The customer is a gadget brand that sells only online. Its buyers are first-time flyers, and it wants a foldable camera quadcopter that goes in a coat pocket and sends live pictures to a phone. Volume is 300,000 a year. Parcels get thrown about and beginners crash, and every return costs the brand its margin.

What they need:

- Folded, with propellers on: within 150 × 110 × 55 mm. It must stay folded in the parcel and open in the air.
- Flying: no more than 310 mm wide over the spinning rotors, for use in living rooms.
- Mass up to 110 g.
- The draft data sheet says 3.7 V, 14 W and 0.13 h of flight per charge.
- Full lift at nominal charge at least 1.25 times the weight. On a full charge the structure sees 0.45 N of lift at each rotor.
- 720p live video over 2.4 GHz Wi-Fi. The view must be adjustable from level to at least 40° down.
- It survives a 0.3 m fall onto a hard floor and bumps into furniture.
- A blocked rotor must not burn out its motor, and the user must be able to stop all rotors on the craft itself.
- The battery is swapped without tools and cannot go in wrongly. Damaged propellers are changed at home with one small screwdriver.
- Charging is by the brand's own cable: micro-USB B, 5 V.
- Dry use, 0 to 40 °C, indoors or in calm air.

Price aim: US$13 ex works, without handset and box.

Our side is a consumer-electronics maker with a toolroom, plastics, metal and finishing shops, circuit-board and assembly lines, and the usual regional suppliers of motors, cells, castings, stampings, turned parts, rubber, textiles and fasteners.

# The design

**What hovering costs**

The parts as drawn weigh 103 g. With an estimated 3 g for leads and board components that makes 106 g, so each rotor carries 0.106 × 9.81 / 4 = 0.26 N in hover. The data sheet's 14 W for 0.13 h is 1.82 Wh, or 0.49 Ah at 3.7 V. That sets a 500 mAh cell.

Large, slow rotors spend this energy best. At 109 mm diameter the ideal hover power is about 0.9 W per rotor. A 55 mm rotor driven straight by a small motor would need twice that. With the rear rotors 166 mm apart, the discs span 166 + 109 = 275 mm.

**Folding in two levels**

The craft has to shrink from 275 mm to under 110 mm, so all four arms swing on vertical hinges, about 69 mm from hinge to rotor. The front pair folds back 117° and the rear pair forward 104°.

Laid side by side, the folded arms would add a 23 mm pod on each flank, which makes about 127 mm. They stack instead: front arms stand at 25 mm and rear arms at 3 mm. The folded rear hub caps top out at 25 mm and pass under the shell's tray at 25.6 mm. An arm tilting 0.6 / 69 rad, or 0.5°, in its hinge closes that gap, so the hinge play has to be worked out.

One-piece propellers lying along the arms would make the package about 178 mm long. Each blade therefore swings on its own pin, and spin throws it straight. Folded with blades on, the craft measures about 134 × 97 × 47 mm.

**A motor lying in the arm**

Brushless motors would last longer, but each needs a three-phase controller. The price aim decides for 7 × 16 mm coreless brushed motors, each switched by one MOSFET with a diode.

Hover takes an estimated 2.2 mN·m at 7,040 rpm. At 0.63 mN·m per ampere, direct drive would draw 3.6 A from a motor rated at 1.1 A. A 48:9 gear at 90% brings this to 2.2 / (5.33 × 0.9 × 0.63) + 0.08 = 0.81 A.

A standing motor with a spur gear is the usual layout. Its can and two 1 mm walls need 18 mm, against 14 mm from our pod's underside to its rim. In a two-level stack that costs 8 mm, all the height we have left. So the motor lies along the arm under eight vents and drives a crown gear.

**Holding a small mesh**

The teeth are module 0.3, so height matters. The upper sintered bush alone sets the rotor's height. Lift pulls the gear's hub against the bush's flange, and a push from above seats the propeller hub on its other end. Total play is 0.08 mm, and the teeth close only at 0.11 mm. The 0.03 mm between must cover the mouldings' tolerances, which are still to be added up.

The shaft is headed stainless wire with ground journals and knurled seats. The crown gear is acetal and the pinion PA6, both moulded with teeth and bore in the same half of the tool. The arm cover holds the lower bush, and its round end pilots in the pod to line up the two bores.

**Hinges that hold, then give**

Each hollow arm root turns on a 3.8 mm post of the upper shell, and a screwed pad of the lower shell traps it. An O-ring squeezed from 1.0 to 0.8 mm takes up the play and adds friction. The root has two nubs, and one of them clicks behind a springy finger at each end of the swing.

I estimate 20 mN·m from the detent and 20 from the ring. The rotor's peak reaction is 5.8 mN·m, so the arm stays put in flight. A knock of 40 / 69 = 0.6 N on the pod folds it. Lift of 0.45 N bends the root with 31 mN·m, so the arm's walls thicken from 1.0 to 1.6 mm at the neck.

**Legs under the front pods**

The front pods need 25 mm of leg. Folded, they come down over the rear arm roots, where fixed legs would collide. Each leg therefore folds on a grooved pin and clicks in at both ends. At the rear, two moulded feet on the belly suffice.

**Body tools without slides**

The body is ABS, 1.2 mm thick at the walls. The seam runs along the floor of the front arm slots and the roof of the rear ones, so both pairs open towards the parting. The battery door and lamp windows lie in end walls leaning 21.4°, where the mould halves shut off against each other. This keeps slides out of the two largest tools, which serves the price. Arms, covers, legs, camera housing, battery case, button and hub caps are ABS mouldings too. Blades are polypropylene, which bends when struck, and hubs are acetal.

**Pack, current and stopping**

The pack slides in from the tail. Bevelled lower edges let it enter one way up only, and a thumb latch frees it at about 5 N. The cell has 0.8 mm to swell, and the charger reads its thermistor. Peak current is four motors at 2 A plus 0.4 A, or 8.4 A, so each pole has three 3 A pins.

On a full charge a blocked motor could draw 4.2 / 0.9 = 4.7 A through a 2 A plug. The processor sees this at a shunt and cuts all four motors within 0.1 s. The power button holds the processor in reset, and pull-downs then turn the motors off whatever the software is doing. A watchdog chip with its own clock pulls the same reset when the processor has been silent for 0.1 s.

**Camera and leads**

A servo for the tilt would cost money and mass, so the camera turns by hand on two squeezed O-rings, between stops at level and 45°. The camera and Wi-Fi video boards are bought. Motor leads run along each arm, round the post and up through a slot close to the hinge axis. The rear leads have a slack loop that pays out as the arm folds.

**Building and repair**

Arms are built first as closed units. The upper shell lies on its back and takes the button, light guide, lamps, flight board and arms, then the plugs. The lower shell closes it with six screws. The last two plugs go in through a window, which the belly cover hides. Blades, caps and battery come last. All 37 screws are 1.4 mm cross-heads, and one per rotor frees both blades.

**Check against the brief**

- Folded size: met with the blades laid in, 134 × 97 × 47 mm of 150 × 110 × 55 mm. Staying folded in the parcel: to be tested with the tray. The blades are loose on their pins and would swing out by themselves, so the box needs a pulp tray, not in the model yet, whose pocket follows the folded outline with 1 mm to spare and holds the arms too. A blade tip 48 mm from its pin can then move out by 1 / 48 rad, or 1.2°. The arms' detents are to be tested. A coat pocket has no tray: there the blades need a clip, still to be designed.
- Width flying: met, 275 mm of 310 mm.
- Mass: missed once guards are on. The craft's 106 g and 10 g of guards make 116 g, 6 g over the limit.
- Flight time: to be tested. 1.85 Wh / 14 W = 0.132 h leaves no reserve for an ageing cell or the guards' weight. If the measured hover power confirms that, a larger cell must fit within the 110 g.
- Lift: missed once guards are on. 7,900 rpm at 3.7 V against 7,040 in hover gives (7,900 / 7,040)² = 1.26, and with guards 1.26 × 106 / 116 = 1.15. Even the bare craft barely clears 1.25 and has nothing left for volts lost in the leads, so thrust must be measured on the complete craft.
- Strength at 0.45 N per rotor: to be tested at the hinge.
- Camera tilt: met, 45° against the 40° asked. 720p video: met by the bought module's rating.
- 0.3 m fall and bumps: to be tested. Front arms yield only to knocks from ahead and rear arms to knocks from behind; the other way, the load goes into the stops.
- Blocked rotor: to be tested, since there is no fuse behind the software. If that hangs, 4.7 A × 4.2 V = 20 W heats the motor until the watchdog acts; a fuse that carries the 2 A peak would be too slow. A transistor that fails shorted escapes the watchdog, and then only pulling out the pack helps. The motors' common supply therefore needs a second transistor that the reset opens. Stop on the craft: missed in that case until it is in; otherwise the button does it.
- Battery and blade changes: met. Upside down, the pack fouls the door's 1.6 mm bevels; tail first, its barbs catch 0.8 mm of floor. One cross-head driver frees the blades. Micro-USB at 5 V: met by a bought socket on the charging board. Its mouth lies 0.3 mm inside the pack's flank, and the opening leaves (8.6 - 7.5) / 2 = 0.55 mm at each end; a charge at about 0.3 A takes around two hours.
- 0 to 40 °C: to be tested. Motors and gears are unsealed, so hair and sand can get in.
- US$13 at 300,000 a year: not costed; tool cavities, parts and labour must be worked out before release. Brushed motors, hand-set legs and camera, and slide-free body tools serve it.

The rotors have no guards, so safe flying among people is missed. I left them out for the folded size, but open blades can cut a finger or injure an eye. Each pod needs a clip-on guard that comes off for folding, about 10 g for all four. To make room for them, 6 g must come off the craft, and the drive must lift 1.25 × 110 = 138 g where it now lifts 1.26 × 106 = 134 g. The clip, and its hold in a crash, have to be worked out too.

The model below doesn't have the guards. I won't release it until they and the second transistor are in and tested, and the watchdog, already in the circuit notes, is tested with them.

design.py (build123d, millimetres) builds the pieces and their assembly, and ends with product, the parts list, where each made piece names the folder of its shop programs. Its other words: bodies: what moves as one, the first standing still; joins: how the copies of a body hold; joints: a tree, each at 0 in the pose drawn; after: joints that move first; holds_by: the pair that keeps a setting, or hand, or load; lifted: off the floor for this move; stops: copies that meet at the end of a range; couples: gears, screws, belts and cables; followers: pushed along until they touch; cables: drawn only; order: each copy with the way it comes from, and how far; show: about six seconds of the product at work; comes_out: pulls right out; limbs: a latch, tab or flap that bends as part of its piece; yearly: how many are made in a year; spec: the ratings, loads, sizes and flows of such a product; drives: what moves each axis; tools: tool points with their payload; balances: it walks, flies, swims or balances. Part 1 of 3:

FILE: design.py
"""Folding Wi-Fi camera quadcopter. The nose points to +y; the origin lies on the floor, midway between the rotors."""

import math
from collections import namedtuple
from functools import cache

from build123d import *


# Mouldings and their screws
WALL = 1.0
SHELL_WALL, SHELL_RIB, ROOF = 1.2, 1.1, 1.3
RIB = 0.9
DRAFT = 1
RIB_DRAFT = 0.6
SCREW_D, SCREW_LENGTH, SHELL_SCREW_LENGTH, HEAD_D, HEAD_H = 1.4, 4, 5, 2.7, 1.16
PILOT_D, PILOT_DEPTH, CLEAR_D, BOSS_D = 1.1, 4.6, 1.6, 3.2
SINK_D, SINK_DEPTH, CUP_D = 3.0, 1.2, 4.9  # counterbore for a screw head and the cup round it
RING_SQUEEZED = 0.8  # friction rings: O-rings of 1 mm cord, squeezed 20%
STOP_PLAY = 0.03

# Arms. An arm's own frame stands under its rotor, with x pointing outward along it.
Arm = namedtuple("Arm", "rotor hinge z heading fold outside inside crease stops")
ARM_W, ARM_H = 9.6, 11
ROOT_R, ROOT_BOTTOM, ROOT_TOP = 5.2, 3, 9.7
FRONT = Arm(rotor=(79, 66), hinge=(21, 28), z=25, heading=29.5, fold=-117, outside=(-60, 8), inside=(-56, 12), crease=(-57, -49), stops=(0, 5))
REAR = Arm(rotor=(83, -66), hinge=(19.3, -40), z=3, heading=-17, fold=104, outside=(-57, 14), inside=(-54.3, 12), crease=(-55.5, -49), stops=(33, 16))
STEP_X = (-56, -52.5)  # the underside rises to the root here
CREASE_RUN, FACET_RUN, ARM_EDGE_R = 3.5, 14, 0.5
POD_R, RING_R, RING_TOP, DISH_R, DISH_Z = 9.4, 8.9, 14, 7.3, 12.3
POD_SLOT_R, POD_SLOT_W, POD_SLOT_ARC = 6.6, 1.2, 60
BEAK = [(4, -8), (8.8, -6.2), (12, -1.6), (12, 1.6), (8.8, 6.2), (4, 8)]
BEAK_TOP, BEAK_SLOPE = 4.5, 58
LUG_Y, LUG_D, LUG_TOP = 9.7, 3.6, 6
VENT_X, VENT_PITCH, VENT_ROWS, VENT_SIZE = -12, 4.2, 4.3, (2.8, 2.4)
COVER_PLAY, LIP_LENGTH, LIP_Y, LIP_TOP = 0.1, 43, 2.3, 2.5
PILOT_PLAY, PILOT_LEAD_IN = 0.02, 0.25  # the cover's end is a pilot in the pod, which lines up the two bushes
NECK_X, NECK_WALL = (-64, -44), 1.6  # the arm's walls are thicker where it bends most
COVER_SCREWS = ((-36, 0), (-59.5, ROOT_BOTTOM))  # x, and the height of the underside there
POST_D, POST_PLAY, END_PLAY, PAD_D = 3.8, 0.2, 0.2, 7
HINGE_RING, RING_SEAT_D, RING_SEAT = (3.5, 1), 6.1, RING_SQUEEZED - END_PLAY - STOP_PLAY  # holds the root up against the post's shoulder
SLEEVE_D, SLEEVE_Z = POST_D + 2, ROOT_BOTTOM + RING_SEAT + SHELL_RIB  # the arm's sleeve stands on the ring's seat and backs it
LEAD_SLOT_R, LEAD_SLOT_W, LEAD_SLOT_ARC = 3.5, 1.05, 36
LEAD_LOOP_X, LEAD_LOOP_Y, LEAD_LOOP_Z, LEAD_RISE_Z = 15.2, -31, 31, 20  # a rear motor's leads rise between post and finger into a loop, which pays out as the arm folds
NUB_D, NUB_R, NUB_H = 1.6, 5.1, 2  # detent nubs, which bend the finger 0.6
NUB_LEAD = 11  # degrees past the finger's ridge: at a stop the nub rests against the flank, without lash
FINGER_R, FINGER_W, RIDGE_H, RIDGE_LAND = (5.3, 6.85), 5.6, 0.6, 0.3  # the finger's faces, from the hinge; at its tip a ridge with 45 degree flanks
FINGER_LENGTH, FINGER_BEND = 12, 3.6

# Rotor drive, heights over the arm's underside
MOTOR_D, MOTOR_L, MOTOR_SHAFT_D, MOTOR_SHAFT_L, MOTOR_NOSE_D = 7, 16, 1, 5, 2.5
MOTOR_X, MOTOR_Z, MOTOR_FLAT, SADDLE_PLAY = -10.4, 5.5, 0.8, 0.1
MOTOR_PAD = (6, 4, 1.5)  # squeezed by a third, it presses the motor into its cradles
CRADLES_X = [VENT_X - VENT_PITCH * k for k in (0.5, 2.5)]
MODULE, PINION_TEETH, CROWN_TEETH, PRESSURE_ANGLE = 0.3, 9, 48, 20
SHIFT, BACKLASH, MESH_PLAY = 0.3, 0.1, 0.03
PINION_TIP_R, PINION_ROOT_R, PINION_L, PINION_GAP = 1.68, 1.06, 3.5, 1.3
CROWN_R, CROWN_TIP, CROWN_ROOT, CROWN_HUB_D = (6.95, 7.85), 1.2, 1.85, 3.6  # teeth: radii, and heights over the motor's axis
RATIO = CROWN_TEETH / PINION_TEETH
BUSH_BORE, BUSH_D, BUSH_L, BUSH_FLANGE_D, BUSH_FLANGE = 1.5, 3, 2.5, 4, 0.5
BUSH_BOSS_D, BUSH_PRESS, LOW_BUSH_Z = 5.4, 0.015, 3.9
HIGH_BUSH_Z = DISH_Z - BUSH_L
# The upper bush alone locates the rotor: lift holds the gear's hub against its flange, and a push from above
# seats the propeller's hub on its other end before the teeth close, which takes 0.11.
SHAFT_FLOAT, THRUST_FILM, SHAFT_END_GAP = 0.06, 0.02, 0.25
SHAFT_D, SHAFT_Z, COLLAR_D, COLLAR_Z = 1.46, (WALL + SHAFT_END_GAP, 16), 2.4, (5.4, 6)
GEAR_SEAT_D, GEAR_SEAT_TOP, HUB_SEAT_D = 1.5, 8.9, 1.35  # both knurled; the hub's seat passes through the bush
SHAFT_PRESS, PINION_PRESS = 0.03, 0.02

# Propeller
HUB_R, PIN_X, PIN_D, PIN_PLAY = 4.3, 6.5, 2.4, 0.2
NECK_D, NECK_Z, HUB_Z, BLOCK_D, CAP_Z = 4.2, DISH_Z + SHAFT_FLOAT, (17.3, 18.4), 5, (20.6, 22)
BLADE_Z, BLADE_ROOT_R, BLADE_ROOT_T, TONGUE = 19.5, 3.7, 2, (8.2, 2.3)
BLADE_PLAN = [(1.2, -3.2, 0), (10.5, -7.3, 7), (48, -3.9, 1.4), (48, 3.4, 1.4), (9.8, 6.9, 7), (1.2, 3.2, 0)]
BLADE_PITCH, BLADE_TWIST_X, BLADE_SWING = 58, (5, 12), 106  # mm a turn; the twist sets in between these; degrees each way
BLADE_SPLAY = 3  # of the rear blades when the arms are folded
BLADE_T, BLADE_CAMBER, BLADE_DROP = (1.2, 0.9), 0.017, 1.0  # greatest thickness at root and tip
AEROFOIL = [(0, 0), (0.02, 0.4), (0.08, 0.72), (0.18, 0.93), (0.3, 1), (0.55, 0.88), (0.8, 0.6), (0.93, 0.36), (1, 0)]  # share of the chord from the nose, share of the thickness
BLADE_LANDS = (0.35, 0.5)  # at the nose and at the trailing edge, where the mould parts

# Front leg
LEG_PIVOT, LEG_R, LEG_W, LEG_WALL, LEG_HEEL, LEG_FOOT = (-5.5, -3), 3, 6.1, 1.15, 8, (-4.8, 2.7)
LEG_PIN, LEG_PIN_OVER, LEG_PIN_HEAD, LEG_LUG_R = (1.4, 6), 1.5, (2.4, 0.8), 1.7  # grooved pin ISO 8746, fast in the lug and free in the cheeks
CATCH_AT, CATCH_W, CATCH_H = (-4.8, -3), 4, 0.35  # two prongs of the cover click into grooves inside the leg's cheeks, and behind their edges when it is folded
PRONG_Y, PRONG_TIP, PRONG_BEND = (0.85, 1.75), 0.8, 4.5  # a prong's faces at its tip, which lies this far under its ridge
LEG_CHEEK = LEG_W / 2 - LEG_WALL

# Body. Rims run from nose to tail on the right side.
CROWN_Y, CROWN_Z, CROWN_LONG_R, CROWN_CROSS_R = 14, 43.5, 900, 72
FRONT_SILL, REAR_SILL = (a.z + ROOT_BOTTOM - END_PLAY for a in (FRONT, REAR))
FRONT_LINTEL, REAR_LINTEL = (a.z + ROOT_TOP + END_PLAY for a in (FRONT, REAR))
NOSE_Y, TAIL_Y, NOSE_Z, TAIL_Z = 71.5, -57.2, 33, 23
PARTING = [(70.6, NOSE_Z), (46, FRONT_SILL), (13, FRONT_SILL), (-26.5, REAR_LINTEL), (-49, REAR_LINTEL), (-55.3, TAIL_Z)]  # y and z of the seam
HEAD_RIM = [(0, NOSE_Y), (8, NOSE_Y), (14.9, 70.6), (24.9, 56.3), (26.9, 19.8), (20.2, 13)]
CHEEK_RIM = [(0, 65.4), (23.1, 65.4), (24.4, 56.3)]
WAIST_RIM = [(20.3, 13), (19.9, -26.5)]
HIP_RIM = [(19.4, -26.5), (24.2, -32.3), (23.9, -45.2), (20.2, -49)]
TAIL_RIM = [(20.2, -49), (15.5, -55.3), (10.3, TAIL_Y), (0, TAIL_Y)]
BLISTER_RIM = [(19.4, -19.5), (21, -24), (21, -31)]
SKIRT_LEAN, FLANK_LEAN, SPINE_LEAN, SCOOP_LEAN, END_LEAN = 1.5, 4, 6, 8, 21.4
CHEEK_Z, BLISTER_Z, EDGE_R, SCOOP_R = 36, 27.5, 0.9, 2.4
SPINE = [(10.4, -39, 41), (8.3, -56, 40)]
SCOOP = [(17.3, -38, 38.7), (11.4, -42.2, 40)]
FACET = [(10.7, -39.4, 41.2), (17.5, -35, 39.1), (18.5, 0, 41)]
HIP_ARC = [(24.5, 17.5), (17.5, 23.8), (10, 28.2)]
PANEL = [(0, 34.7), (14.8, 34.3), (20.6, 10.5)], [(19.5, -33.2), (10.5, -39.4), (0, -39.1)]
PANEL_R, GROOVE_W, GROOVE_DEPTH = 2.5, 0.55, 0.3
BUTTON_Y, BUTTON_HOLE_D, BUTTON_D, BUTTON_TOP, BUTTON_SEAT, BUTTON_FLANGE_D = 22, 10.1, 9.5, 43.5, 41.7, 11.6
BUTTON_PLAY = 0.3  # the button lies on the switch, this far under its seat
WINDOWS_Y, WINDOW_W, WINDOW_L = (5, 1, -3), 3.6, 2.9
BELLY_Z, HULL_Z, TRAY_Z, HULL_STEP_Y, HULL_FRONT_Y, HULL_X = 3.6, 15, 25.6, 16.5, 46.5, 17.6
FOOT_X, FOOT_Y, FOOT_W = 11, (-46, -38), 2
NOSE_SCREW = (17.5, 54)
GUIDES_Y = (-21, -4)  # battery guides, which also locate the upper shell
LAMP_DROP, LENS_SIZE, LENS_PLAY, LENS_FLANGE, LENS_RIB_X = 3, (12, 3.3), 0.1, (14.4, 4.9), 5.5  # lenses lie this far down the wall from the seam
LENS_BACK, LAMP_D, LAMP_SETBACK, LAMP_HOLDER_W = SHELL_WALL + WALL, 3, 6, 5.4  # 3 mm LEDs, their flanges this far behind the lenses

# Boards
BOARD_Z, BOARD_T, BOARD_Y, BOARD_X, BOARD_EARS = 32.8, 0.8, (-20, 41), 13.2, (14.8, 32)
BOARD_TOP = BOARD_Z + BOARD_T
BOARD_SCREWS = [(s * 10.2, y) for y in (28, -7) for s in (1, -1)]
BOARD_HOLE_D = 1.7
SWITCH_W, SWITCH_H, SWITCH_BODY_H, SWITCH_KNOB_D, SWITCH_TRAVEL = 6, 4.3, 3.5, 3.5, 0.25
Socket = namedtuple("Socket", "width depth height")
MOTOR_SOCKET, LAMP_SOCKET, VIDEO_SOCKET = Socket(5.9, 6, 4.5), Socket(4.5, 4.5, 3.5), Socket(7.5, 4.5, 3.5)  # JST PH 2, ZH 2 and ZH 4, top entry
SUPPLY_SOCKET, SUPPLY_PITCH, SUPPLY_AT = Socket(6.5, 6.5, 4), 3, (-3, 27.6)  # two-pole battery connector
SOCKETS_Y, MOTOR_SOCKET_X, PLUG_OUT = (-13.75, 38), 11, 2  # all sockets hang under the board and face the open shell
LAMP_SOCKETS_AT, VIDEO_AT = [(4.5, SOCKETS_Y[1]), (0, -17)], (-2.8, SOCKETS_Y[1])
BAROMETER_AT, BAROMETER_PAD, BAROMETER_TUBE = (9, 22.5), (7, 3.4, 3), (5.4, 2.2)  # a foam ring round the sensor, and the tube that closes and squeezes it
GUIDE_Z, GUIDE_LEGS_Y = (40.8, 41.8), (7, -5)  # light guide

# Battery
CELL_SIZE, CELL_Y, CELL_Z, CELL_SWELL = (20, 37, 8), -28.3, 7.5, 0.8  # with its protection board; room for a tenth of its thickness
CASE_X, CASE_FRONT_Y, CASE_Z, CASE_PLAY = 11.5, 7, (BELLY_Z + SHELL_WALL + 0.2, CELL_Z + CELL_SIZE[2] + CELL_SWELL), 0.25
CASE_KEY, RUNNER_X = 1.5, (8.4, 9.6)  # the lower edges are bevelled, so the pack enters the door one way up only; it slides on two runners
CELL_RAIL_X, CELL_RAIL_W, CELL_PLAY, DIRECTOR_H = 7.9, 1.4, 0.3, 0.3
LATCH_W, LATCH_Y, BARB_X, BARB_Y, BARB_H = 12, (-48, -34), 4.1, (-46, -39), 1.0
THUMB_W, THUMB_PITCH, THUMB_Z, THROAT_W = 6.2, 2.2, 2, 7  # three ribs stand out of the belly, in a notch that is open to the tail
LATCH_BEND, LATCH_STOP_Z, LATCH_PLAY, LATCH_ROOT = 5.2, 7.3, 0.35, 1.25  # the tongue thickens to its root and frees at about 5 N
CHARGE_LAMP, THERMISTOR_AT = (-6.75, -5.7), (-8.65, -6)
RAIL_X, RAIL_Y, RAIL_TOP, RAIL_FLARE = CASE_X + 0.1, (-30, 5), 8.5, (1.3, 4.5)  # the bay's side rails
KEEPER_X, KEEPER_Y = 9.5, (-53.2, -24)  # two ribs keep the battery down from the door on
GRIP_X, GRIP_OUT = (5.7, 10), 0.8
CHARGER_X, CHARGER_Y, CHARGER_Z, USB_Y, CELL_PADS_Y, PEG_D = 10.2, (-8, 5.8), 10.9, -3.2, -5, 1.2
USB_SIZE, USB_MOUTH_X = (5, 7.5, 2.5), CHARGER_X + 1  # the socket's mouth overhangs the board and ends just inside the pack's flank
CONTACT_PITCH, CONTACT_PIN, CONTACT_W, CONTACT_H, CONTACT_DEPTH, CONTACT_POST = 2.54, 0.64, 15.2, 2.5, 4.5, 3.5  # 2.54 mm header, three pins a pole
CONTACT_Z = CHARGER_Z + BOARD_T + CONTACT_H / 2
CONTACT_BOARD_X, CONTACT_BOARD_Y = 15.7, (CASE_FRONT_Y + 0.1, 14)
CONTACT_TAILS_Y, CONTACT_LEADS_X = CONTACT_BOARD_Y[0] + CONTACT_H + 1.5, 10.1
CONTACT_SCREWS = [(s * 13.7, sum(CONTACT_BOARD_Y) / 2) for s in (1, -1)]

# Belly cover and camera
BELLY_X, BELLY_Y, BELLY_BOTTOM = 16, (17, 49), 5
BELLY_SCREWS = [(12.3, 41.5), (-12.3, 41.5), (0, 20.6)]
VIDEO_SIZE, VIDEO_Y, VIDEO_Z, AERIAL_AT = (18, 22, 0.8), 35, 7, (12, 24)
LEAD_WINDOW = (0, 33.5, 19, 19)  # the supply and video plugs go in through it once the shells are closed
CAMERA_Y, CAMERA_SIZE, CAMERA_FRONT, CAMERA_BACK, CAMERA_TILT = 57, (18, 12), 7.5, 4.5, 45
CAMERA_WALL, CAMERA_SCREWS = 1.2, [(6.2, -3.2), (-6.2, -3.2)]
SENSOR_W, SENSOR_Z, BARREL_D, SENSOR_PLAY = 8, (0.6, 3.3), 6, 0.03
RIBBON_END_W, RIBBON_Y = 12.5, 3.5  # the ribbon is 6 wide, its end 24 ways at 0.5
TRUNNION_D, FORK_X, FORK_T, TAB_X, TAB_SIZE = 3, CAMERA_SIZE[0] / 2 + RING_SQUEEZED, 1.8, 6, (3.4, 2.2, 9.5)
O_RING = (3, 1)

FAR = 150


def sin(degrees):
    return math.sin(math.radians(degrees))


def cos(degrees):
    return math.cos(math.radians(degrees))


def tan(degrees):
    return math.tan(math.radians(degrees))


def polar(radius, degrees, centre=(0, 0)):
    return centre[0] + radius * cos(degrees), centre[1] + radius * sin(degrees)


def outline(points, z, inset=0.0):
    """A closed wire at height z, anticlockwise through corners (x, y) or like a belt round circles (x, y, radius; negative if hollow)."""
    ahead = [*points[1:], points[0]]
    if len(points[0]) == 2:
        normals = [Vector(b[1] - a[1], a[0] - b[0]).normalized() for a, b in zip(points, ahead)]
        return Wire.make_polygon([Vector(*p, z) - (normals[k - 1] + normals[k]) * (inset / (1 + normals[k - 1].dot(normals[k]))) for k, p in enumerate(points)])
    normals = [math.degrees(math.atan2(b[1] - a[1], b[0] - a[0]) - math.acos((a[2] - b[2]) / math.dist(a[:2], b[:2]))) for a, b in zip(points, ahead)]
    edges = []
    for k, (a, b) in enumerate(zip(points, ahead)):
        turn = (normals[k] - normals[k - 1]) % 360 - 360 * (a[2] < 0)
        arc = [(*polar(a[2] - inset, normals[k - 1] + turn * f, a), z) for f in (0, 0.5, 1)]
        edges += [Edge.make_three_point_arc(*arc), Edge.make_line(arc[2], (*polar(b[2] - inset, normals[k], b), z))]
    return Wire(edges)


def tapered(points, z0, z1, draft=DRAFT, inset=0.0, true_at=None):
    """The outline drawn from z0 to z1, narrowing by the draft on the way; it has its size at z0 or at true_at."""
    slope = tan(draft) * math.copysign(1, z1 - z0)
    return Solid.make_loft([outline(points, z, inset + (z - (z0 if true_at is None else true_at)) * slope) for z in (z0, z1)], ruled=True)


def corners(x0, x1, y0, y1, radius=0):
    (x0, x1), (y0, y1) = sorted((x0, x1)), sorted((y0, y1))
    points = [(x0 + radius, y0 + radius), (x1 - radius, y0 + radius), (x1 - radius, y1 - radius), (x0 + radius, y1 - radius)]
    return [(*p, radius) for p in points] if radius else points


def slab(x0, x1, y0, y1, z0, z1):
    return Solid.make_box(abs(x1 - x0), abs(y1 - y0), abs(z1 - z0), Plane((min(x0, x1), min(y0, y1), min(z0, z1))))


def rib(x0, x1, y0, y1, root, tip):
    """A drafted rib that has its size at the tip."""
    return tapered(corners(x0, x1, y0, y1), root, tip, RIB_DRAFT, true_at=tip)


def boss(x, y, d, root, tip, draft=RIB_DRAFT):
    """A drafted round that has its diameter at the tip."""
    plane = Plane((x, y, root), z_dir=(0, 0, tip - root))
    return Solid.make_cone(d / 2 + abs(tip - root) * tan(draft), d / 2, abs(tip - root), plane) if draft else Solid.make_cylinder(d / 2, abs(tip - root), plane)


def pin(x, y, d, z0, z1):
    return boss(x, y, d, z0, z1, draft=0)


def rod(start, way, d, length):
    return Solid.make_cylinder(d / 2, length, Plane(start, z_dir=way))


def profile(points, along):
    """A section drawn out far to both sides: (y, z) along x, or (x, z) along y."""
    spots = [(-FAR, *p) if along == "x" else (p[0], -FAR, p[1]) for p in points]
    return Solid.extrude(Face(Wire.make_polygon(spots)), (2 * FAR, 0, 0) if along == "x" else (0, 2 * FAR, 0))


def level(z, way):
    return Plane((0, 0, z), z_dir=(0, 0, way))


def across(y, way):
    return Plane((0, y, 0), z_dir=(0, way, 0))


def through(a, b, c):
    """The upward plane through three points."""
    normal = (Vector(b) - Vector(a)).cross(Vector(c) - Vector(a))
    return Plane(a, z_dir=normal * math.copysign(1, normal.Z))


def leaning(a, b, lean):
    """The wall through the edge from a to b, which faces left of that way; it leans in by so many degrees going up, or going down if negative."""
    run = Vector(b[0] - a[0], b[1] - a[1])
    along = -sin(lean) * (b[2] - a[2]) / run.length
    way = run.normalized()
    return Plane(a, z_dir=Vector(-way.Y, way.X) * math.sqrt(cos(lean) ** 2 - along**2) + way * along + Vector(0, 0, sin(lean)))


def facets(planes, inset=0.0, mirrored=True):
    """The block behind all the planes, and behind their mirror images left and right."""
    block = slab(-FAR, FAR, -FAR, FAR, -FAR, FAR)
    for plane in planes:
        for s in (1, -1) if mirrored and abs(plane.z_dir.X) > 1e-6 else (1,):
            origin, normal = (Vector(s * v.X, v.Y, v.Z) for v in (plane.origin, plane.z_dir))
            block = block.split(Plane(origin - normal * inset, z_dir=normal), Keep.BOTTOM)
    return block


def both_sides(*solids):
    return [*solids, *(s.mirror(Plane.YZ) for s in solids)]


def united(first, *others):
    return (Part() + [first, *others]).solid()


def common(a, b):
    return Part(list(a.intersect(b).solids()))


def brinks(body, above):
    """The edges above a height at which a top meets a wall."""
    edges = []
    for edge in body.edges():
        middle = edge @ 0.5
        ups = [face.normal_at(middle).Z for face in body.faces() if edge in face.edges()]
        if middle.Z > above and min(ups) < 0.3 < max(ups):
            edges.append(edge)
    return edges


# Body shells


def seam(y):
    """The height at which the two shells meet."""
    for (y0, z0), (y1, z1) in zip(PARTING, PARTING[1:]):
        if y1 <= y <= y0:
            return z0 + (z1 - z0) * (y - y0) / (y1 - y0)
    return NOSE_Z if y > 0 else TAIL_Z


def walls(rim, *leans):
    """A wall for each stretch of a rim; the last lean holds for the rest."""
    points = [(x, y, seam(y)) for x, y in rim]
    return [leaning(a, b, leans[min(k, len(leans) - 1)]) for k, (a, b) in enumerate(zip(points, points[1:]))]


@cache
def under_seam():
    return profile([(FAR, NOSE_Z), *PARTING, (-FAR, TAIL_Z), (-FAR, -FAR), (FAR, -FAR)], "x")


@cache
def crown(inset):
    """All that lies under the back, which is arched both ways."""
    half_w, half_l = 32, 80
    sag_x, sag_y = half_w**2 / (2 * CROWN_CROSS_R), half_l**2 / (2 * CROWN_LONG_R)
    net = [[(i * half_w, CROWN_Y + k * half_l, CROWN_Z - inset + sag_x * (1 - 2 * i * i) + sag_y * (1 - 2 * k * k)) for k in (-1, 0, 1)] for i in (-1, 0, 1)]
    return Solid.extrude(Face.make_bezier_surface(net), (0, 0, -45))


def hip_arch(inset):
    """All that lies under the rounded hips."""
    arc = Edge.make_three_point_arc(*[(x, -FAR, z) for x, z in HIP_ARC])
    right = rod(arc.arc_center, (0, 1, 0), 2 * (arc.radius - inset), 2 * FAR).rotate(Axis(arc.arc_center, (0, 1, 0)), 90)
    return common(right, right.mirror(Plane.YZ))


@cache
def upper_body(inset=0.0):
    """The upper shell as a solid, carried on below the seam; with an inset, the room in it."""
    ends = [level(FRONT_SILL - 22, -1), level(CROWN_Z + 5, 1)]
    head = facets([*walls(HEAD_RIM, SKIRT_LEAN), across(8, -1), *ends], inset)
    waist = facets([*walls(WAIST_RIM, FLANK_LEAN), leaning(*SCOOP, SCOOP_LEAN), through(*FACET), across(HULL_STEP_Y + 4, 1), across(-46, -1), *ends], inset)
    waist = waist.fillet(SCOOP_R - inset, [waist.edges().sort_by_distance((s * SCOOP[0][0], SCOOP[0][1], CHEEK_Z - 6))[0] for s in (1, -1)])
    spine = facets([leaning(*SPINE, SPINE_LEAN), *walls(TAIL_RIM[2:], FLANK_LEAN), across(-37, 1), level(TAIL_Z - 4, -1), ends[1]], inset)
    back = common(united(head, waist, spine), crown(inset * ROOF / SHELL_WALL))
    hips = facets([*walls(HIP_RIM, SKIRT_LEAN), across(-25, 1), across(-51, -1), *ends], inset)
    tail = facets([*walls(TAIL_RIM, SKIRT_LEAN, FLANK_LEAN), Plane((HIP_RIM[-1][0] + 1, 0, 0), z_dir=(1, 0, 0)), across(-42, 1), *ends], inset)
    cheek_top = Plane((CHEEK_RIM[1][0], CHEEK_RIM[1][1], CHEEK_Z), z_dir=(0.3, 0.1, 1))
    cheeks = facets([*walls(CHEEK_RIM, SKIRT_LEAN), cheek_top, across(52, -1), ends[0], level(CHEEK_Z + 2.5, 1)], inset)
    return united(back, common(united(hips, tail), hip_arch(inset)), cheeks)


@cache
def upper_skin():
    """The upper body with the edges of its back and of its tail rounded."""
    body = upper_body()
    tail_corners = [edge for edge in body.edges() if (edge @ 0.5).Z > CHEEK_Z - 3 and (edge @ 0.5).Y < SPINE[1][1] and edge.length > 5]
    return body.fillet(EDGE_R, list({*brinks(body, CHEEK_Z + 2), *tail_corners}))


@cache
def lower_body(inset=0.0):
    """The lower shell as a solid, carried on above the seam; with an inset, the room in it."""
    top, floor, tail_wall = level(NOSE_Z + 4, 1), level(BELLY_Z, -1), walls(TAIL_RIM[2:], -END_LEAN)[0]
    tray = facets([*walls(HEAD_RIM, -END_LEAN, -END_LEAN, -END_LEAN, -END_LEAN, -3), across(8, -1), level(TRAY_Z, -1), top], inset)
    cheeks = facets([*walls(CHEEK_RIM, -END_LEAN), across(52, -1), level(TRAY_Z, -1), top], inset)
    hull_rim = [(0, HULL_FRONT_Y, TRAY_Z), (HULL_X, HULL_FRONT_Y, TRAY_Z), (HULL_X, 0, TRAY_Z)]
    hull = facets([leaning(*hull_rim[:2], -2), leaning(*hull_rim[1:], -7), across(5, -1), level(HULL_Z, -1), level(FRONT_SILL + 3, 1)], inset)
    step = leaning((0, HULL_STEP_Y, TRAY_Z), (HULL_X, HULL_STEP_Y, TRAY_Z), -3)
    waist = facets([*walls(WAIST_RIM, -3), step, across(-36, -1), floor, top], inset)
    hips = facets([*walls(HIP_RIM, -2), across(-25, 1), tail_wall, Plane((*TAIL_RIM[0], BELLY_Z), z_dir=(1, -1, -0.2)).offset(-1.4), across(-51, -1), floor, level(REAR_LINTEL + 8, 1)], inset)
    tail = facets([*walls(TAIL_RIM, -8, -15, -END_LEAN), Plane((HIP_RIM[-1][0] + 1, 0, 0), z_dir=(1, 0, 0)), across(-42, 1), floor, level(TAIL_Z + 4, 1)], inset)
    return united(tray, cheeks, hull, waist, hips, tail)


def arm_place(arm, side=1):
    """Where an open arm's own frame lies; side is 1 on the right and -1 on the left."""
    return Location((side * arm.rotor[0], arm.rotor[1], arm.z), (0, 0, 90 - side * (90 - arm.heading)))


def hinge_of(arm):
    """The hinge in the right-hand arm's own frame."""
    x, y = arm.hinge[0] - arm.rotor[0], arm.hinge[1] - arm.rotor[1]
    return x * cos(arm.heading) + y * sin(arm.heading), y * cos(arm.heading) - x * sin(arm.heading)


def crank(arm):
    """The side of a right-hand arm toward which its root curves, and toward which it folds."""
    return math.copysign(1, arm.fold)


def arm_plan(arm):
    s, (out_x, out_r), (in_x, in_r) = crank(arm), arm.outside, arm.inside
    bends = [(in_x, s * (ARM_W / 2 + in_r), -in_r), (*hinge_of(arm), ROOT_R), (out_x, s * (out_r - ARM_W / 2), out_r)]
    return [(0, 0, ARM_W / 2), *(bends if s > 0 else bends[::-1])]


def arm_slot(arm):
    """The opening in which a right-hand arm swings; its two ends are the stops."""
    s, plan, lines = crank(arm), arm_plan(arm), []
    inside, outside = (plan[1], plan[3]) if s > 0 else (plan[3], plan[1])
    for (x, y, r), normal, swing in ((outside, -s * (90 + arm.stops[0]), 0), (inside, s * (90 - arm.stops[1]), arm.fold)):
        touch = Vector(*polar(r - ROOT_BOTTOM * tan(DRAFT) + STOP_PLAY, normal, (x, y))) - Vector(*hinge_of(arm))
        way = Vector(*polar(1, normal - math.copysign(90, normal)))
        lines.append([(touch + way * k).rotate(Axis.Z, arm.heading + swing) + Vector(*arm.hinge) for k in (-3.5, 12)])
    middle = [Vector(*polar(26, arm.heading + arm.fold * f, arm.hinge)) for f in (0.2, 0.7)]
    points = [(p.X, p.Y) for p in (Vector(*arm.hinge), *lines[0], *middle, *lines[1][::-1])][:: int(s)]
    if arm is FRONT:
        return tapered(points, FRONT_SILL - 4, FRONT_LINTEL, true_at=FRONT_SILL + END_PLAY)
    return tapered(points, REAR_LINTEL + 4, REAR_SILL, true_at=REAR_SILL + END_PLAY)


def lamp_plane(end):
    """The middle of a lens on the lower shell's outer face, z pointing in; end is 1 at the nose and -1 at the tail."""
    y, z = (NOSE_Y, NOSE_Z) if end > 0 else (TAIL_Y, TAIL_Z)
    return Plane((0, y - end * LAMP_DROP * sin(END_LEAN), z - LAMP_DROP * cos(END_LEAN)), x_dir=(end, 0, 0), z_dir=(0, -end * cos(END_LEAN), sin(END_LEAN)))


def lamp_window(end):
    w, h = (size / 2 + LENS_PLAY for size in LENS_SIZE)
    return lamp_plane(end) * slab(-w, w, -h, h, -0.5, SHELL_WALL + 0.5)


def tail_y(z, inset=0.0):
    """The lower shell's sloping tail wall, with which the battery ends flush."""
    return TAIL_Y + (TAIL_Z - z) * tan(END_LEAN) + inset / cos(END_LEAN)


def case_bevel():
    """The plane of the pack's lower right edge."""
    return Plane((CASE_X - CASE_KEY, 0, CASE_Z[0]), z_dir=(1, 0, -1))


def battery_door():
    opening = slab(-CASE_X - CASE_PLAY, CASE_X + CASE_PLAY, TAIL_Y - 1, tail_y(BELLY_Z, 3), BELLY_Z + SHELL_WALL, CASE_Z[1] + WALL + CASE_PLAY)
    return common(opening, facets([case_bevel().offset(CASE_PLAY)])).solid()


def status_window(y, inset=0.0):
    return [(v.X, v.Y) for v in outline([(-WINDOW_W / 2, y), (0, y - WINDOW_L), (WINDOW_W / 2, y)], 0, inset).vertices()]


def panel_lines():
    with BuildPart() as grooves:
        with BuildSketch(Plane.XY.offset(CROWN_Z - 6)):
            for half in PANEL:
                points = sorted({*half, *((-x, y) for x, y in half)})
                with BuildLine(mode=Mode.PRIVATE) as line:
                    FilletPolyline(*points, radius=PANEL_R)
                add(Face(Wire(line.edges()).offset_2d(GROOVE_W / 2)))
        extrude(amount=8)
        add(upper_body(GROOVE_DEPTH * SHELL_WALL / ROOF), mode=Mode.SUBTRACT)
    return grooves.part


def detent_finger(arm):
    """A flat blade, cut back at its tip on both sides of a ridge."""
    (x, y), (face, back), tip = arm.hinge, FINGER_R, arm.z + ROOT_BOTTOM
    half = [(face, RIDGE_LAND / 2), (face + RIDGE_H, RIDGE_LAND / 2 + RIDGE_H), (face + RIDGE_H, FINGER_W / 2), (back, FINGER_W / 2)]
    ridged = [*((x - u, y + v) for u, v in half), *((x - u, y - v) for u, v in half[::-1])]
    blade = corners(x - back, x - face, y - FINGER_W / 2, y + FINGER_W / 2)
    return united(tapered(ridged, tip + NUB_H + 0.4, tip, RIB_DRAFT, true_at=tip), tapered(blade, CROWN_Z, tip + NUB_H + 0.4, RIB_DRAFT, true_at=tip))


def lamp_place(end):
    """A lamp's flange; it lies level and shines at the middle of its lens."""
    middle = lamp_plane(end).from_local_coords((0, 0, LENS_BACK))
    return Plane(middle - Vector(0, end * LAMP_SETBACK, 0), x_dir=(1, 0, 0), z_dir=(0, end, 0)).location


def lamp_holder(end):
    """A forked rib of the upper shell, in which a lamp is glued."""
    _, y, z = lamp_place(end).position
    seat, tip = LAMP_D + 0.05, z - LAMP_D / 2
    blade = rib(-LAMP_HOLDER_W / 2, LAMP_HOLDER_W / 2, y + end * 1.05, y + end * (1.05 + SHELL_RIB), CROWN_Z, tip)
    return blade - rod((0, y - 4, z), (0, 1, 0), seat, 8) - rib(-seat / 2, seat / 2, y - 4, y + 4, tip - 1, z)


def lens_keeper(end):
    """A rib of the upper shell that comes down behind a lens's flange."""
    y, z = (NOSE_Y, NOSE_Z) if end > 0 else (TAIL_Y, TAIL_Z)
    blade = rib(LENS_RIB_X - SHELL_RIB / 2, LENS_RIB_X + SHELL_RIB / 2, y + end, y - end * 4.6, CROWN_Z, z - 2.5)
    return blade - common(lamp_plane(end) * slab(-10, 10, -10, 10, -5, LENS_BACK + 0.05), slab(-10, 10, -FAR, FAR, 0, z + 0.6))


@cache
def make_upper_shell():
    with BuildPart() as shell:
        add(upper_skin())
        blister_top = Plane((BLISTER_RIM[1][0], 0, BLISTER_Z), z_dir=(1, 0, 0.6))
        add(facets([*walls(BLISTER_RIM, SKIRT_LEAN), blister_top, across(BLISTER_RIM[0][1] + 2, 1), leaning((BLISTER_RIM[2][0], -33, REAR_LINTEL), (0, -36, REAR_LINTEL), 3), level(0, -1), level(BLISTER_Z + 6, 1)]))
        add([upper_body(SHELL_WALL), under_seam()], mode=Mode.SUBTRACT)
        add(both_sides(arm_slot(FRONT)), mode=Mode.SUBTRACT)
        add(panel_lines(), mode=Mode.SUBTRACT)
        # Hinge posts with their shoulders, detent fingers, screw bosses and lens keepers hang from the roof
        fittings = [boss(*NOSE_SCREW, BOSS_D, CROWN_Z, FRONT_SILL), lens_keeper(1), lens_keeper(-1)]
        fittings += [boss(x, y, BOSS_D, CROWN_Z, BOARD_TOP) for x, y in BOARD_SCREWS if x > 0]
        for arm, sill in ((FRONT, FRONT_SILL), (REAR, REAR_SILL)):
            (x, y), shoulder = arm.hinge, arm.z + ROOT_TOP + STOP_PLAY
            fittings += [boss(x, y, POST_D, CROWN_Z, sill + 0.3), boss(x, y, POST_D - 0.6, sill + 0.3, sill, 45), detent_finger(arm),
                         rib(x - 2.7, x + 2.7, y - SHELL_RIB / 2, y + SHELL_RIB / 2, CROWN_Z, shoulder), rib(x - SHELL_RIB / 2, x + SHELL_RIB / 2, y - 2.7, y + 2.7, CROWN_Z, shoulder)]
        # The battery's keepers begin with a ramp; a gusset to each gives the rear finger the free length of a front one
        lid = CASE_Z[1] + WALL + CASE_PLAY
        fittings.append(rib(KEEPER_X - SHELL_RIB / 2, KEEPER_X + SHELL_RIB / 2, *KEEPER_Y, CROWN_Z, lid).split(Plane((0, KEEPER_Y[0] + 1.5, lid), z_dir=(0, 0.5, 1)), Keep.TOP))
        fittings.append(rib(KEEPER_X, REAR.hinge[0] - FINGER_R[1] + 0.3, REAR.hinge[1] - SHELL_RIB / 2, REAR.hinge[1] + SHELL_RIB / 2, CROWN_Z, REAR.z + ROOT_BOTTOM + FINGER_LENGTH + 0.2))
        add(both_sides(*common(Part() + fittings, upper_body(WALL / 2) + slab(-30, 30, -52, 60, 0, REAR_LINTEL)).solids()))
        # Lamp holders, and the tube over the barometer
        tube_d, tube_end = BAROMETER_TUBE[0], BOARD_TOP + BAROMETER_TUBE[1]
        tube = boss(*BAROMETER_AT, tube_d, CROWN_Z, tube_end) - boss(*BAROMETER_AT, tube_d - 2 * WALL - 0.1, tube_end, CROWN_Z)
        add([common(fitting, upper_body(WALL / 2)) for fitting in (lamp_holder(1), lamp_holder(-1), tube)])
        add(pin(0, BUTTON_Y, BUTTON_HOLE_D + 2 * WALL, BUTTON_SEAT, CROWN_Z - 0.7))
        add(rib(-2, 2, BUTTON_Y + BUTTON_D / 2 + 0.7, BUTTON_Y + BUTTON_D / 2 + 0.7 + SHELL_RIB, CROWN_Z - 0.7, BUTTON_SEAT - 1.8))
        with BuildSketch(Plane.XY.offset(BUTTON_SEAT)):
            with Locations((0, BUTTON_Y)):
                Circle(BUTTON_HOLE_D / 2)
            for y in WINDOWS_Y:
                add(Face(outline(status_window(y), 0)))
        extrude(amount=3, mode=Mode.SUBTRACT)
        pilots = [(*FRONT.hinge, FRONT_SILL), (*REAR.hinge, REAR_SILL), (*NOSE_SCREW, FRONT_SILL), *((x, y, BOARD_TOP) for x, y in BOARD_SCREWS if x > 0)]
        add(both_sides(*(pin(x, y, PILOT_D, z, z + PILOT_DEPTH) for x, y, z in pilots)), mode=Mode.SUBTRACT)
    return shell.part


def camera_stop():
    """Where the tip of the camera's tab gets to when the camera looks down."""
    _, high, long = TAB_SIZE
    return CAMERA_Y - long * cos(CAMERA_TILT) + high * sin(CAMERA_TILT), HULL_Z + long * sin(CAMERA_TILT) + high * cos(CAMERA_TILT)


@cache
def make_lower_shell():
    floor = BELLY_Z + SHELL_WALL
    with BuildPart() as shell:
        add(lower_body())
        add(lower_body(SHELL_WALL), mode=Mode.SUBTRACT)
        add(under_seam(), mode=Mode.INTERSECT)
        add([*both_sides(arm_slot(REAR)), battery_door(), lamp_window(1), lamp_window(-1)], mode=Mode.SUBTRACT)
        # Pads under the arm roots and the nose bosses, with sunk screws
        pads = [(*FRONT.hinge, TRAY_Z, FRONT_SILL, PAD_D), (*REAR.hinge, BELLY_Z, REAR_SILL, PAD_D), (*NOSE_SCREW, TRAY_Z, FRONT_SILL, CUP_D)]
        add(both_sides(*(boss(x, y, d, under + WALL / 2, top) for x, y, under, top, d in pads)))
        add(both_sides(*(hole for x, y, under, top, _ in pads for hole in (pin(x, y, SINK_D, under, under + SINK_DEPTH), pin(x, y, CLEAR_D, under, top)))), mode=Mode.SUBTRACT)
        # Battery guides, which stand above the seam inside the upper shell's skirt
        for y in GUIDES_Y:
            guide = rib(CASE_X + CASE_PLAY, WAIST_RIM[0][0], y - SHELL_RIB / 2, y + SHELL_RIB / 2, floor - WALL / 2, seam(y) + 1.5)
            add(both_sides(common(guide, common(lower_body(WALL / 2), under_seam().moved(Pos(Z=-0.2))) + common(lower_body(SHELL_WALL + 0.35), slab(0, FAR, -FAR, FAR, 0, FAR)))))
        # Flared rails lead the battery onto its contacts
        inner = [(RAIL_X, RAIL_Y[1]), (RAIL_X, RAIL_Y[0]), (RAIL_X + RAIL_FLARE[0], RAIL_Y[0] - RAIL_FLARE[1])]
        add(both_sides(tapered([*inner, *((x + SHELL_RIB + 0.1, y) for x, y in inner[::-1])], floor, RAIL_TOP, RIB_DRAFT, true_at=RAIL_TOP)))
        add(both_sides(slab(*RUNNER_X, tail_y(BELLY_Z, 3), RAIL_Y[1], floor, CASE_Z[0] - STOP_PLAY)))
        # Bosses for the contact board and the belly cover
        add([boss(x, y, BOSS_D, floor, CHARGER_Z) for x, y in CONTACT_SCREWS] + [boss(x, y, BOSS_D, HULL_Z + SHELL_WALL, HULL_Z + PILOT_DEPTH + WALL) for x, y in BELLY_SCREWS])
        add([pin(x, y, PILOT_D, CHARGER_Z, CHARGER_Z - PILOT_DEPTH) for x, y in CONTACT_SCREWS] + [pin(x, y, PILOT_D, HULL_Z, HULL_Z + PILOT_DEPTH) for x, y in BELLY_SCREWS], mode=Mode.SUBTRACT)
        # Feet, the upper halves of the camera's bearings, and its stops
        stop_y, stop_z = camera_stop()
        add(both_sides(tapered(corners(FOOT_X - FOOT_W / 2, FOOT_X + FOOT_W / 2, *FOOT_Y, 0.8), BELLY_Z, 0, 4, true_at=0),
                       rib(FORK_X, FORK_X + FORK_T, CAMERA_Y - 4, CAMERA_Y + 4, TRAY_Z, HULL_Z),
                       rib(TAB_X - SHELL_RIB, TAB_X + SHELL_RIB, HULL_FRONT_Y - WALL / 2, stop_y + 1, TRAY_Z, stop_z + STOP_PLAY)))
        add(rod((-HULL_X, CAMERA_Y, HULL_Z), (1, 0, 0), TRUNNION_D + 0.2, 2 * HULL_X), mode=Mode.SUBTRACT)
        # Vents under the cell, the latch's notch, and the window for the plugs
        with BuildSketch(Plane.XY.offset(BELLY_Z)):
            with Locations((0, -20)), GridLocations(3.6, 0, 5, 1):
                SlotOverall(18, 1.6, rotation=90)
            add(Face(outline(corners(-LATCH_W / 2 - 0.5, LATCH_W / 2 + 0.5, BARB_Y[0] - LATCH_PLAY, BARB_Y[1]), 0)))
            with Locations((0, BARB_Y[1])):
                Ellipse(LATCH_W / 2 + 0.5, 3)
            add(Face(outline(corners(-THROAT_W / 2, THROAT_W / 2, TAIL_Y, BARB_Y[0]), 0)))
        extrude(amount=SHELL_WALL, mode=Mode.SUBTRACT)
        with BuildSketch(Plane.XY.offset(HULL_Z)):
            with Locations(LEAD_WINDOW[:2]):
                RectangleRounded(*LEAD_WINDOW[2:], 1.5)
        extrude(amount=SHELL_WALL, mode=Mode.SUBTRACT)
    return shell.part


def make_power_button():
    """Its origin lies on its axis, at floor level."""
    flange = BUTTON_SEAT - BUTTON_PLAY
    with BuildPart() as button:
        with BuildSketch(Plane.XY.offset(flange - WALL)):
            Circle(BUTTON_FLANGE_D / 2)
            with Locations((0, BUTTON_D / 2 + 0.5)):
                Rectangle(BUTTON_FLANGE_D, 2, align=(Align.CENTER, Align.MIN), mode=Mode.SUBTRACT)  # a flat keeps the symbol upright
        extrude(amount=WALL)
        add(boss(0, 0, BUTTON_D, flange, BUTTON_TOP))
        fillet(button.edges().group_by(Axis.Z)[-1], 0.3)
        add(boss(0, 0, BUTTON_D - 2 * WALL, flange - WALL, BUTTON_TOP - ROOF), mode=Mode.SUBTRACT)
        add(rib(-SWITCH_KNOB_D / 2, SWITCH_KNOB_D / 2, -SHELL_RIB / 2, SHELL_RIB / 2, BUTTON_TOP - ROOF, BOARD_TOP + SWITCH_H))  # the stem
        with BuildSketch(Plane.XY.offset(BUTTON_TOP)):
            SlotArc(CenterArc((0, 0), 2.9, -60, 300, mode=Mode.PRIVATE), 0.45)
            with Locations((0, -1.9)):
                SlotOverall(3.8, 0.45, rotation=90)
        extrude(amount=-0.2, mode=Mode.SUBTRACT)
    return button.part


def make_light_guide():
    low, high = GUIDE_Z
    with BuildPart() as guide:
        with BuildSketch(Plane.XY.offset(low)):
            with Locations((0, sum(GUIDE_LEGS_Y) / 2 - 0.4)):
                RectangleRounded(WINDOW_W + 1.4, GUIDE_LEGS_Y[0] - GUIDE_LEGS_Y[1] + 4, 1)
        extrude(amount=high - low)
        with BuildSketch(Plane.XY.offset(high)):
            for y in WINDOWS_Y:
                add(Face(outline(status_window(y, 0.12), 0)))
        extrude(amount=WALL)
        add([boss(0, y, 1.5, low, BOARD_TOP) for y in GUIDE_LEGS_Y])
    return guide.part


def make_lamp_lens():
    with BuildPart() as lens:
        with BuildSketch():
            Rectangle(*LENS_SIZE)
        extrude(amount=SHELL_WALL)
        with BuildSketch(Plane.XY.offset(SHELL_WALL)):
            RectangleRounded(*LENS_FLANGE, 0.6)
        extrude(amount=WALL)
    return lens.part




def belly_body(inset=0.0):
    return tapered(corners(-BELLY_X, BELLY_X, *BELLY_Y, 2.5), HULL_Z + 2 * bool(inset), BELLY_BOTTOM + inset, 5, inset, true_at=HULL_Z)


def make_belly_cover():
    floor = BELLY_BOTTOM + WALL
    with BuildPart() as cover:
        add(belly_body())
        fork = rib(FORK_X, FORK_X + FORK_T, BELLY_Y[1] - 1.4, CAMERA_Y + 4, HULL_Z, HULL_Z - 7)
        add(both_sides(fork.split(Plane((0, CAMERA_Y + 4, HULL_Z - 2.6), z_dir=(0, 0.32, -1)), Keep.BOTTOM)))
        add([belly_body(WALL), rod((-HULL_X, CAMERA_Y, HULL_Z), (1, 0, 0), TRUNNION_D + 0.2, 2 * HULL_X)], mode=Mode.SUBTRACT)
        add([boss(x, y, CUP_D + 0.1, floor - WALL / 2, HULL_Z) for x, y in BELLY_SCREWS])
        for x, y in BELLY_SCREWS[:2]:
            add(rib(x, math.copysign(BELLY_X - 1.3, x), y - 1.6, y + 1.6, floor - WALL / 2, HULL_Z))
        add([hole for x, y in BELLY_SCREWS for hole in (boss(x, y, SINK_D, BELLY_BOTTOM, HULL_Z - WALL), pin(x, y, CLEAR_D, BELLY_BOTTOM, HULL_Z))], mode=Mode.SUBTRACT)
        with BuildSketch(Plane.XY.offset(floor)):  # the video board is taped to two rails
            with Locations((0, VIDEO_Y)), GridLocations(VIDEO_SIZE[0] - 2, 0, 2, 1):
                Rectangle(1.6, VIDEO_SIZE[1] - 2)
        extrude(amount=VIDEO_Z - floor)
        with BuildSketch(Plane.XY.offset(BELLY_BOTTOM)):
            with Locations((0, VIDEO_Y)), GridLocations(3.4, 7, 4, 3):
                SlotOverall(5.4, 1.4, rotation=90)
            with Locations(AERIAL_AT):
                Circle(1)
        extrude(amount=WALL, mode=Mode.SUBTRACT)
    return cover.part


def camera_half(depth, inset=0.0):
    w, h = (size / 2 for size in CAMERA_SIZE)
    return tapered(corners(-w, w, -h, h, 2.5), -math.copysign(bool(inset), depth), depth - math.copysign(inset, depth), DRAFT, inset, true_at=0)


def trunnions(side):
    reach = FORK_X + FORK_T + 0.5
    return rod((-reach, 0, 0), (1, 0, 0), TRUNNION_D, 2 * reach).split(level(0, side), Keep.TOP)


def make_camera_front():
    """The camera's frame lies on its tilt axis: z looks ahead, y up."""
    with BuildPart() as front:
        add(camera_half(CAMERA_FRONT))
        fillet(front.edges().group_by(Axis.Z)[-1], 1)
        add(trunnions(1))
        add(camera_half(CAMERA_FRONT, CAMERA_WALL), mode=Mode.SUBTRACT)
        add([boss(0, 0, BARREL_D + 2.4, CAMERA_FRONT - WALL, SENSOR_Z[1]), *(boss(x, y, BOSS_D + 0.7, CAMERA_FRONT - WALL, 0) for x, y in CAMERA_SCREWS)])
        side = SENSOR_W / 2 + SENSOR_PLAY  # four ribs hold the module square
        stays = [rib(2.4, 2.4 + WALL, s * 2.5, s * (CAMERA_SIZE[1] - CAMERA_WALL) / 2, CAMERA_FRONT - WALL, SENSOR_Z[0]) for s in (1, -1)]
        add(both_sides(*(stay - rib(-side, side, -side, side, 0, SENSOR_Z[1]) for stay in stays)))
        add([boss(0, 0, BARREL_D + 0.2, SENSOR_Z[1], CAMERA_FRONT), *(pin(x, y, PILOT_D, 0, PILOT_DEPTH) for x, y in CAMERA_SCREWS)], mode=Mode.SUBTRACT)
    return front.part

def make_camera_back():
    wide, high, long = TAB_SIZE
    with BuildPart() as back:
        add(camera_half(-CAMERA_BACK))
        fillet(back.edges().group_by(Axis.Z)[0], 1)
        add(trunnions(-1))
        add(camera_half(-CAMERA_BACK, CAMERA_WALL), mode=Mode.SUBTRACT)
        add([boss(x, y, CUP_D, -CAMERA_BACK + WALL / 2, 0) for x, y in CAMERA_SCREWS])
        add(both_sides(rib(TAB_X - wide / 2, TAB_X + wide / 2, STOP_PLAY, high, -CAMERA_BACK, -long), rib(1.3, 1.3 + CAMERA_WALL, -3.5, 0.5, WALL - CAMERA_BACK, SENSOR_Z[0] + SENSOR_PLAY)))  # the second pair presses the module home
        add([hole for x, y in CAMERA_SCREWS for hole in (boss(x, y, SINK_D, -CAMERA_BACK, -WALL), pin(x, y, CLEAR_D, -WALL, 0))], mode=Mode.SUBTRACT)
        with BuildSketch(Plane.XY.offset(-CAMERA_BACK)):
            with Locations((0, RIBBON_Y)):
                SlotOverall(RIBBON_END_W + 0.9, 1.2)  # the ribbon's way out
        extrude(amount=CAMERA_WALL, mode=Mode.SUBTRACT)
    return back.part




def case_body(inset=0.0):
    low, high = CASE_Z
    rim = [(0, CASE_FRONT_Y, high), (CASE_X, CASE_FRONT_Y, high), (CASE_X, TAIL_Y, high)]
    return facets([leaning(*rim[:2], -RIB_DRAFT), leaning(*rim[1:], -RIB_DRAFT), *walls(TAIL_RIM[2:], -END_LEAN), case_bevel(), level(low, -1), level(high + 3 * bool(inset), 1)], inset)


def case_notches():
    """Openings for the contact socket, and for a micro-USB B plug."""
    top = CHARGER_Z + BOARD_T
    return [tapered(corners(-CONTACT_W / 2 - 0.1, CONTACT_W / 2 + 0.1, CASE_FRONT_Y - 2, CASE_FRONT_Y + 1), CASE_Z[1] + 1, top - 0.1, true_at=top),
            tapered(corners(CASE_X - 2, CASE_X + 1, USB_Y - 4.3, USB_Y + 4.3), CASE_Z[1] + 1, top - 0.4, true_at=top)]


def make_battery_tray():
    low, floor = CASE_Z[0], CASE_Z[0] + WALL
    with BuildPart() as tray:
        add(case_body())
        add([case_body(WALL), *case_notches()], mode=Mode.SUBTRACT)
        with BuildSketch(Plane.XY.offset(low)):  # a slot frees the latch's tongue
            add(Face(outline(corners(-LATCH_W / 2 - 1, LATCH_W / 2 + 1, LATCH_Y[0] - 1, LATCH_Y[1]), 0)))
            add(Face(outline(corners(-LATCH_W / 2, LATCH_W / 2, LATCH_Y[0], LATCH_Y[1] + 1), 0)), mode=Mode.SUBTRACT)
        extrude(amount=WALL, mode=Mode.SUBTRACT)
        with BuildSketch(Plane.YZ.offset(BARB_X), Plane.YZ.offset(-LATCH_W / 2)):  # two barbs: a square catch behind, a ramp in front
            Polygon((BARB_Y[0], low), (BARB_Y[0], low - BARB_H), (BARB_Y[0] + 1, low - BARB_H), (BARB_Y[1], low), align=None)
        extrude(amount=LATCH_W / 2 - BARB_X)
        with BuildSketch(Plane.YZ):
            Polygon((LATCH_Y[0] + 2, floor), (LATCH_Y[1] + 6, floor), (LATCH_Y[1], low + LATCH_ROOT), align=None)
        extrude(amount=LATCH_W / 2, both=True)
        for y in (LATCH_Y[0] + 0.1 + k * THUMB_PITCH for k in range(3)):  # the thumb's ribs
            add(rib(-THUMB_W / 2, THUMB_W / 2, y, y + WALL, low, THUMB_Z))
        front = CELL_Y + CELL_SIZE[1] / 2 + CELL_PLAY
        with BuildSketch(Plane.XY.offset(floor)):  # rails under the cell
            for x, back in ((-CELL_RAIL_X, BARB_Y[0]), (0, LATCH_Y[1] + 3), (CELL_RAIL_X, BARB_Y[0])):
                add(Face(outline(corners(x - CELL_RAIL_W / 2, x + CELL_RAIL_W / 2, back, front - 2), 0)))
        extrude(amount=CELL_Z - floor)
        # A bulkhead between the cell and the charging board, and ledges under the board
        ledges = [rib(CASE_X - 4.5, CASE_X, y - RIB / 2, y + RIB / 2, low, CHARGER_Z) for y in (CHARGER_Y[0] + 2, charger_pegs()[0][1])]
        add([common(wall, case_body(WALL / 2)) for wall in (rib(-CASE_X, CASE_X, front, front + WALL, low, CHARGER_Z + BOARD_T), *both_sides(*ledges))])
        add([boss(x, y, PEG_D, CHARGER_Z, CHARGER_Z + BOARD_T) for x, y in charger_pegs()] + [boss(x, y, 2.2, floor, CHARGER_Z) for x, y in charger_pegs()])
    return tray.part


def charger_pegs():
    return [(s * (CHARGER_X - 1.7), CHARGER_Y[1] - 1.7) for s in (1, -1)]


def energy_directors():
    """Ridges under the lid's right edge, fore and aft of the USB notch, which melt into the tray's rim."""
    x, z = CASE_X - WALL / 2, CASE_Z[1]
    ridge = profile([(x - DIRECTOR_H, z), (x, z - DIRECTOR_H), (x + DIRECTOR_H, z)], "y")
    return [common(ridge, slab(0, FAR, y0, y1, 0, FAR)).solid() for y0, y1 in ((tail_y(z, 0.5), USB_Y - 5), (USB_Y + 5, CASE_FRONT_Y - 0.5))]


def make_battery_lid():
    z = CASE_Z[1]
    with BuildPart() as lid:
        with BuildSketch(Plane.XY.offset(z)):
            add(Face(outline(corners(-CASE_X, CASE_X, tail_y(z), CASE_FRONT_Y), 0)))
            for s in (1, -1):
                add(Face(outline(corners(s * GRIP_X[0], s * GRIP_X[1], tail_y(z + WALL) - GRIP_OUT, tail_y(z) + 2, 0.7), 0)))
        extrude(amount=WALL)
        inner = CASE_X - WALL - 0.1
        add([rib(-inner + 1, inner - 1, tail_y(z - 1, WALL + 0.1), tail_y(z - 1, WALL + 0.1) + RIB, z, z - 1),
             *both_sides(rib(inner - RIB, inner, tail_y(z, 2.5), CELL_Y - CELL_SIZE[1] / 2 - 0.5, z, z - 1), rib(inner - RIB, inner, CASE_FRONT_Y - 5, CASE_FRONT_Y - WALL - 0.15, z, z - 1))])
        add(both_sides(boss(CHARGER_X - 1.2, charger_pegs()[0][1], 2.2, z, CHARGER_Z + BOARD_T + 0.05)))  # these hold the charging board down
        back = CELL_Y - CELL_SIZE[1] / 2 - CELL_PLAY  # a leg behind the cell keeps it in place and stops the latch's tongue short of it
        add([rib(-THUMB_W / 2, THUMB_W / 2, back - WALL, back, z, LATCH_STOP_Z), rib(-WALL / 2, WALL / 2, back - 2.2, back - WALL / 2, z, LATCH_STOP_Z)])
        add(both_sides(*energy_directors()))
        add(pin(*CHARGE_LAMP, 1.6, z, z + WALL), mode=Mode.SUBTRACT)
    return lid.part


# Boards


def board_outline():
    (back, front), (wide, ears_y) = BOARD_Y, BOARD_EARS
    right = [(wide, back), (wide, back + front - ears_y), (BOARD_X, back + front - ears_y + 1.6), (BOARD_X, ears_y - 1.6), (wide, ears_y), (wide, front)]
    return [*right, *((-x, y) for x, y in right[::-1])]


def make_flight_board():
    with BuildPart() as board:
        with BuildSketch():
            Polygon(*board_outline(), align=None)
            with Locations(*BOARD_SCREWS):
                Circle(BOARD_HOLE_D / 2, mode=Mode.SUBTRACT)
        extrude(amount=BOARD_T)
    return board.part


def make_charging_board():
    with BuildPart() as board:
        with BuildSketch():
            Polygon(*corners(-CHARGER_X, CHARGER_X, *CHARGER_Y), align=None)
            with Locations(*charger_pegs()):
                Circle(PEG_D / 2 + 0.1, mode=Mode.SUBTRACT)
        extrude(amount=BOARD_T)
    return board.part


def make_contact_board():
    with BuildPart() as board:
        with BuildSketch():
            Polygon(*corners(-CONTACT_BOARD_X, CONTACT_BOARD_X, *CONTACT_BOARD_Y), align=None)
            with Locations(*CONTACT_SCREWS):
                Circle(BOARD_HOLE_D / 2, mode=Mode.SUBTRACT)
        extrude(amount=BOARD_T)
    return board.part


def make_barometer_pad():
    """The sensor's port stands free in its hole, and breathes through its open cells."""
    outside, inside, high = BAROMETER_PAD
    with BuildPart() as pad:
        with BuildSketch():
            Circle(outside / 2)
            Circle(inside / 2, mode=Mode.SUBTRACT)
        extrude(amount=high)
    return pad.part


# Arms


def arm_top(arm, inset=0.0):
    """All that lies under the long facet and the slanting crease by which an arm's top falls to the root."""
    y, (point, wide) = crank(arm) * (ARM_W / 2 - ARM_H * tan(DRAFT)), arm.crease
    facet = through((wide, y, ARM_H), (point + FACET_RUN, -y, ARM_H), (point, -y, ROOT_TOP + 0.2))
    ramp = through((wide, y, ARM_H), (wide - CREASE_RUN, y, ROOT_TOP), (point, -y, ROOT_TOP + 0.2))
    return facets([facet, ramp], inset, mirrored=False)


def under_arm(rise=0.0):
    """All that lies under an arm's stepped underside, or under a face that much higher."""
    a, b = (x + rise * 0.4 for x in STEP_X)
    return profile([(-FAR, ROOT_BOTTOM + rise), (a, ROOT_BOTTOM + rise), (b, rise), (FAR, rise), (FAR, -FAR), (-FAR, -FAR)], "y")


def arm_beam(arm, inset=0.0):
    root, beam = (tapered(arm_plan(arm), -2, top - inset, DRAFT, inset, true_at=0) for top in (ROOT_TOP, ARM_H))
    if not inset:
        root, beam = (bar.fillet(ARM_EDGE_R, brinks(bar, ROOT_TOP - 0.1)) for bar in (root, beam))
    return united(root, common(beam, arm_top(arm, inset)))
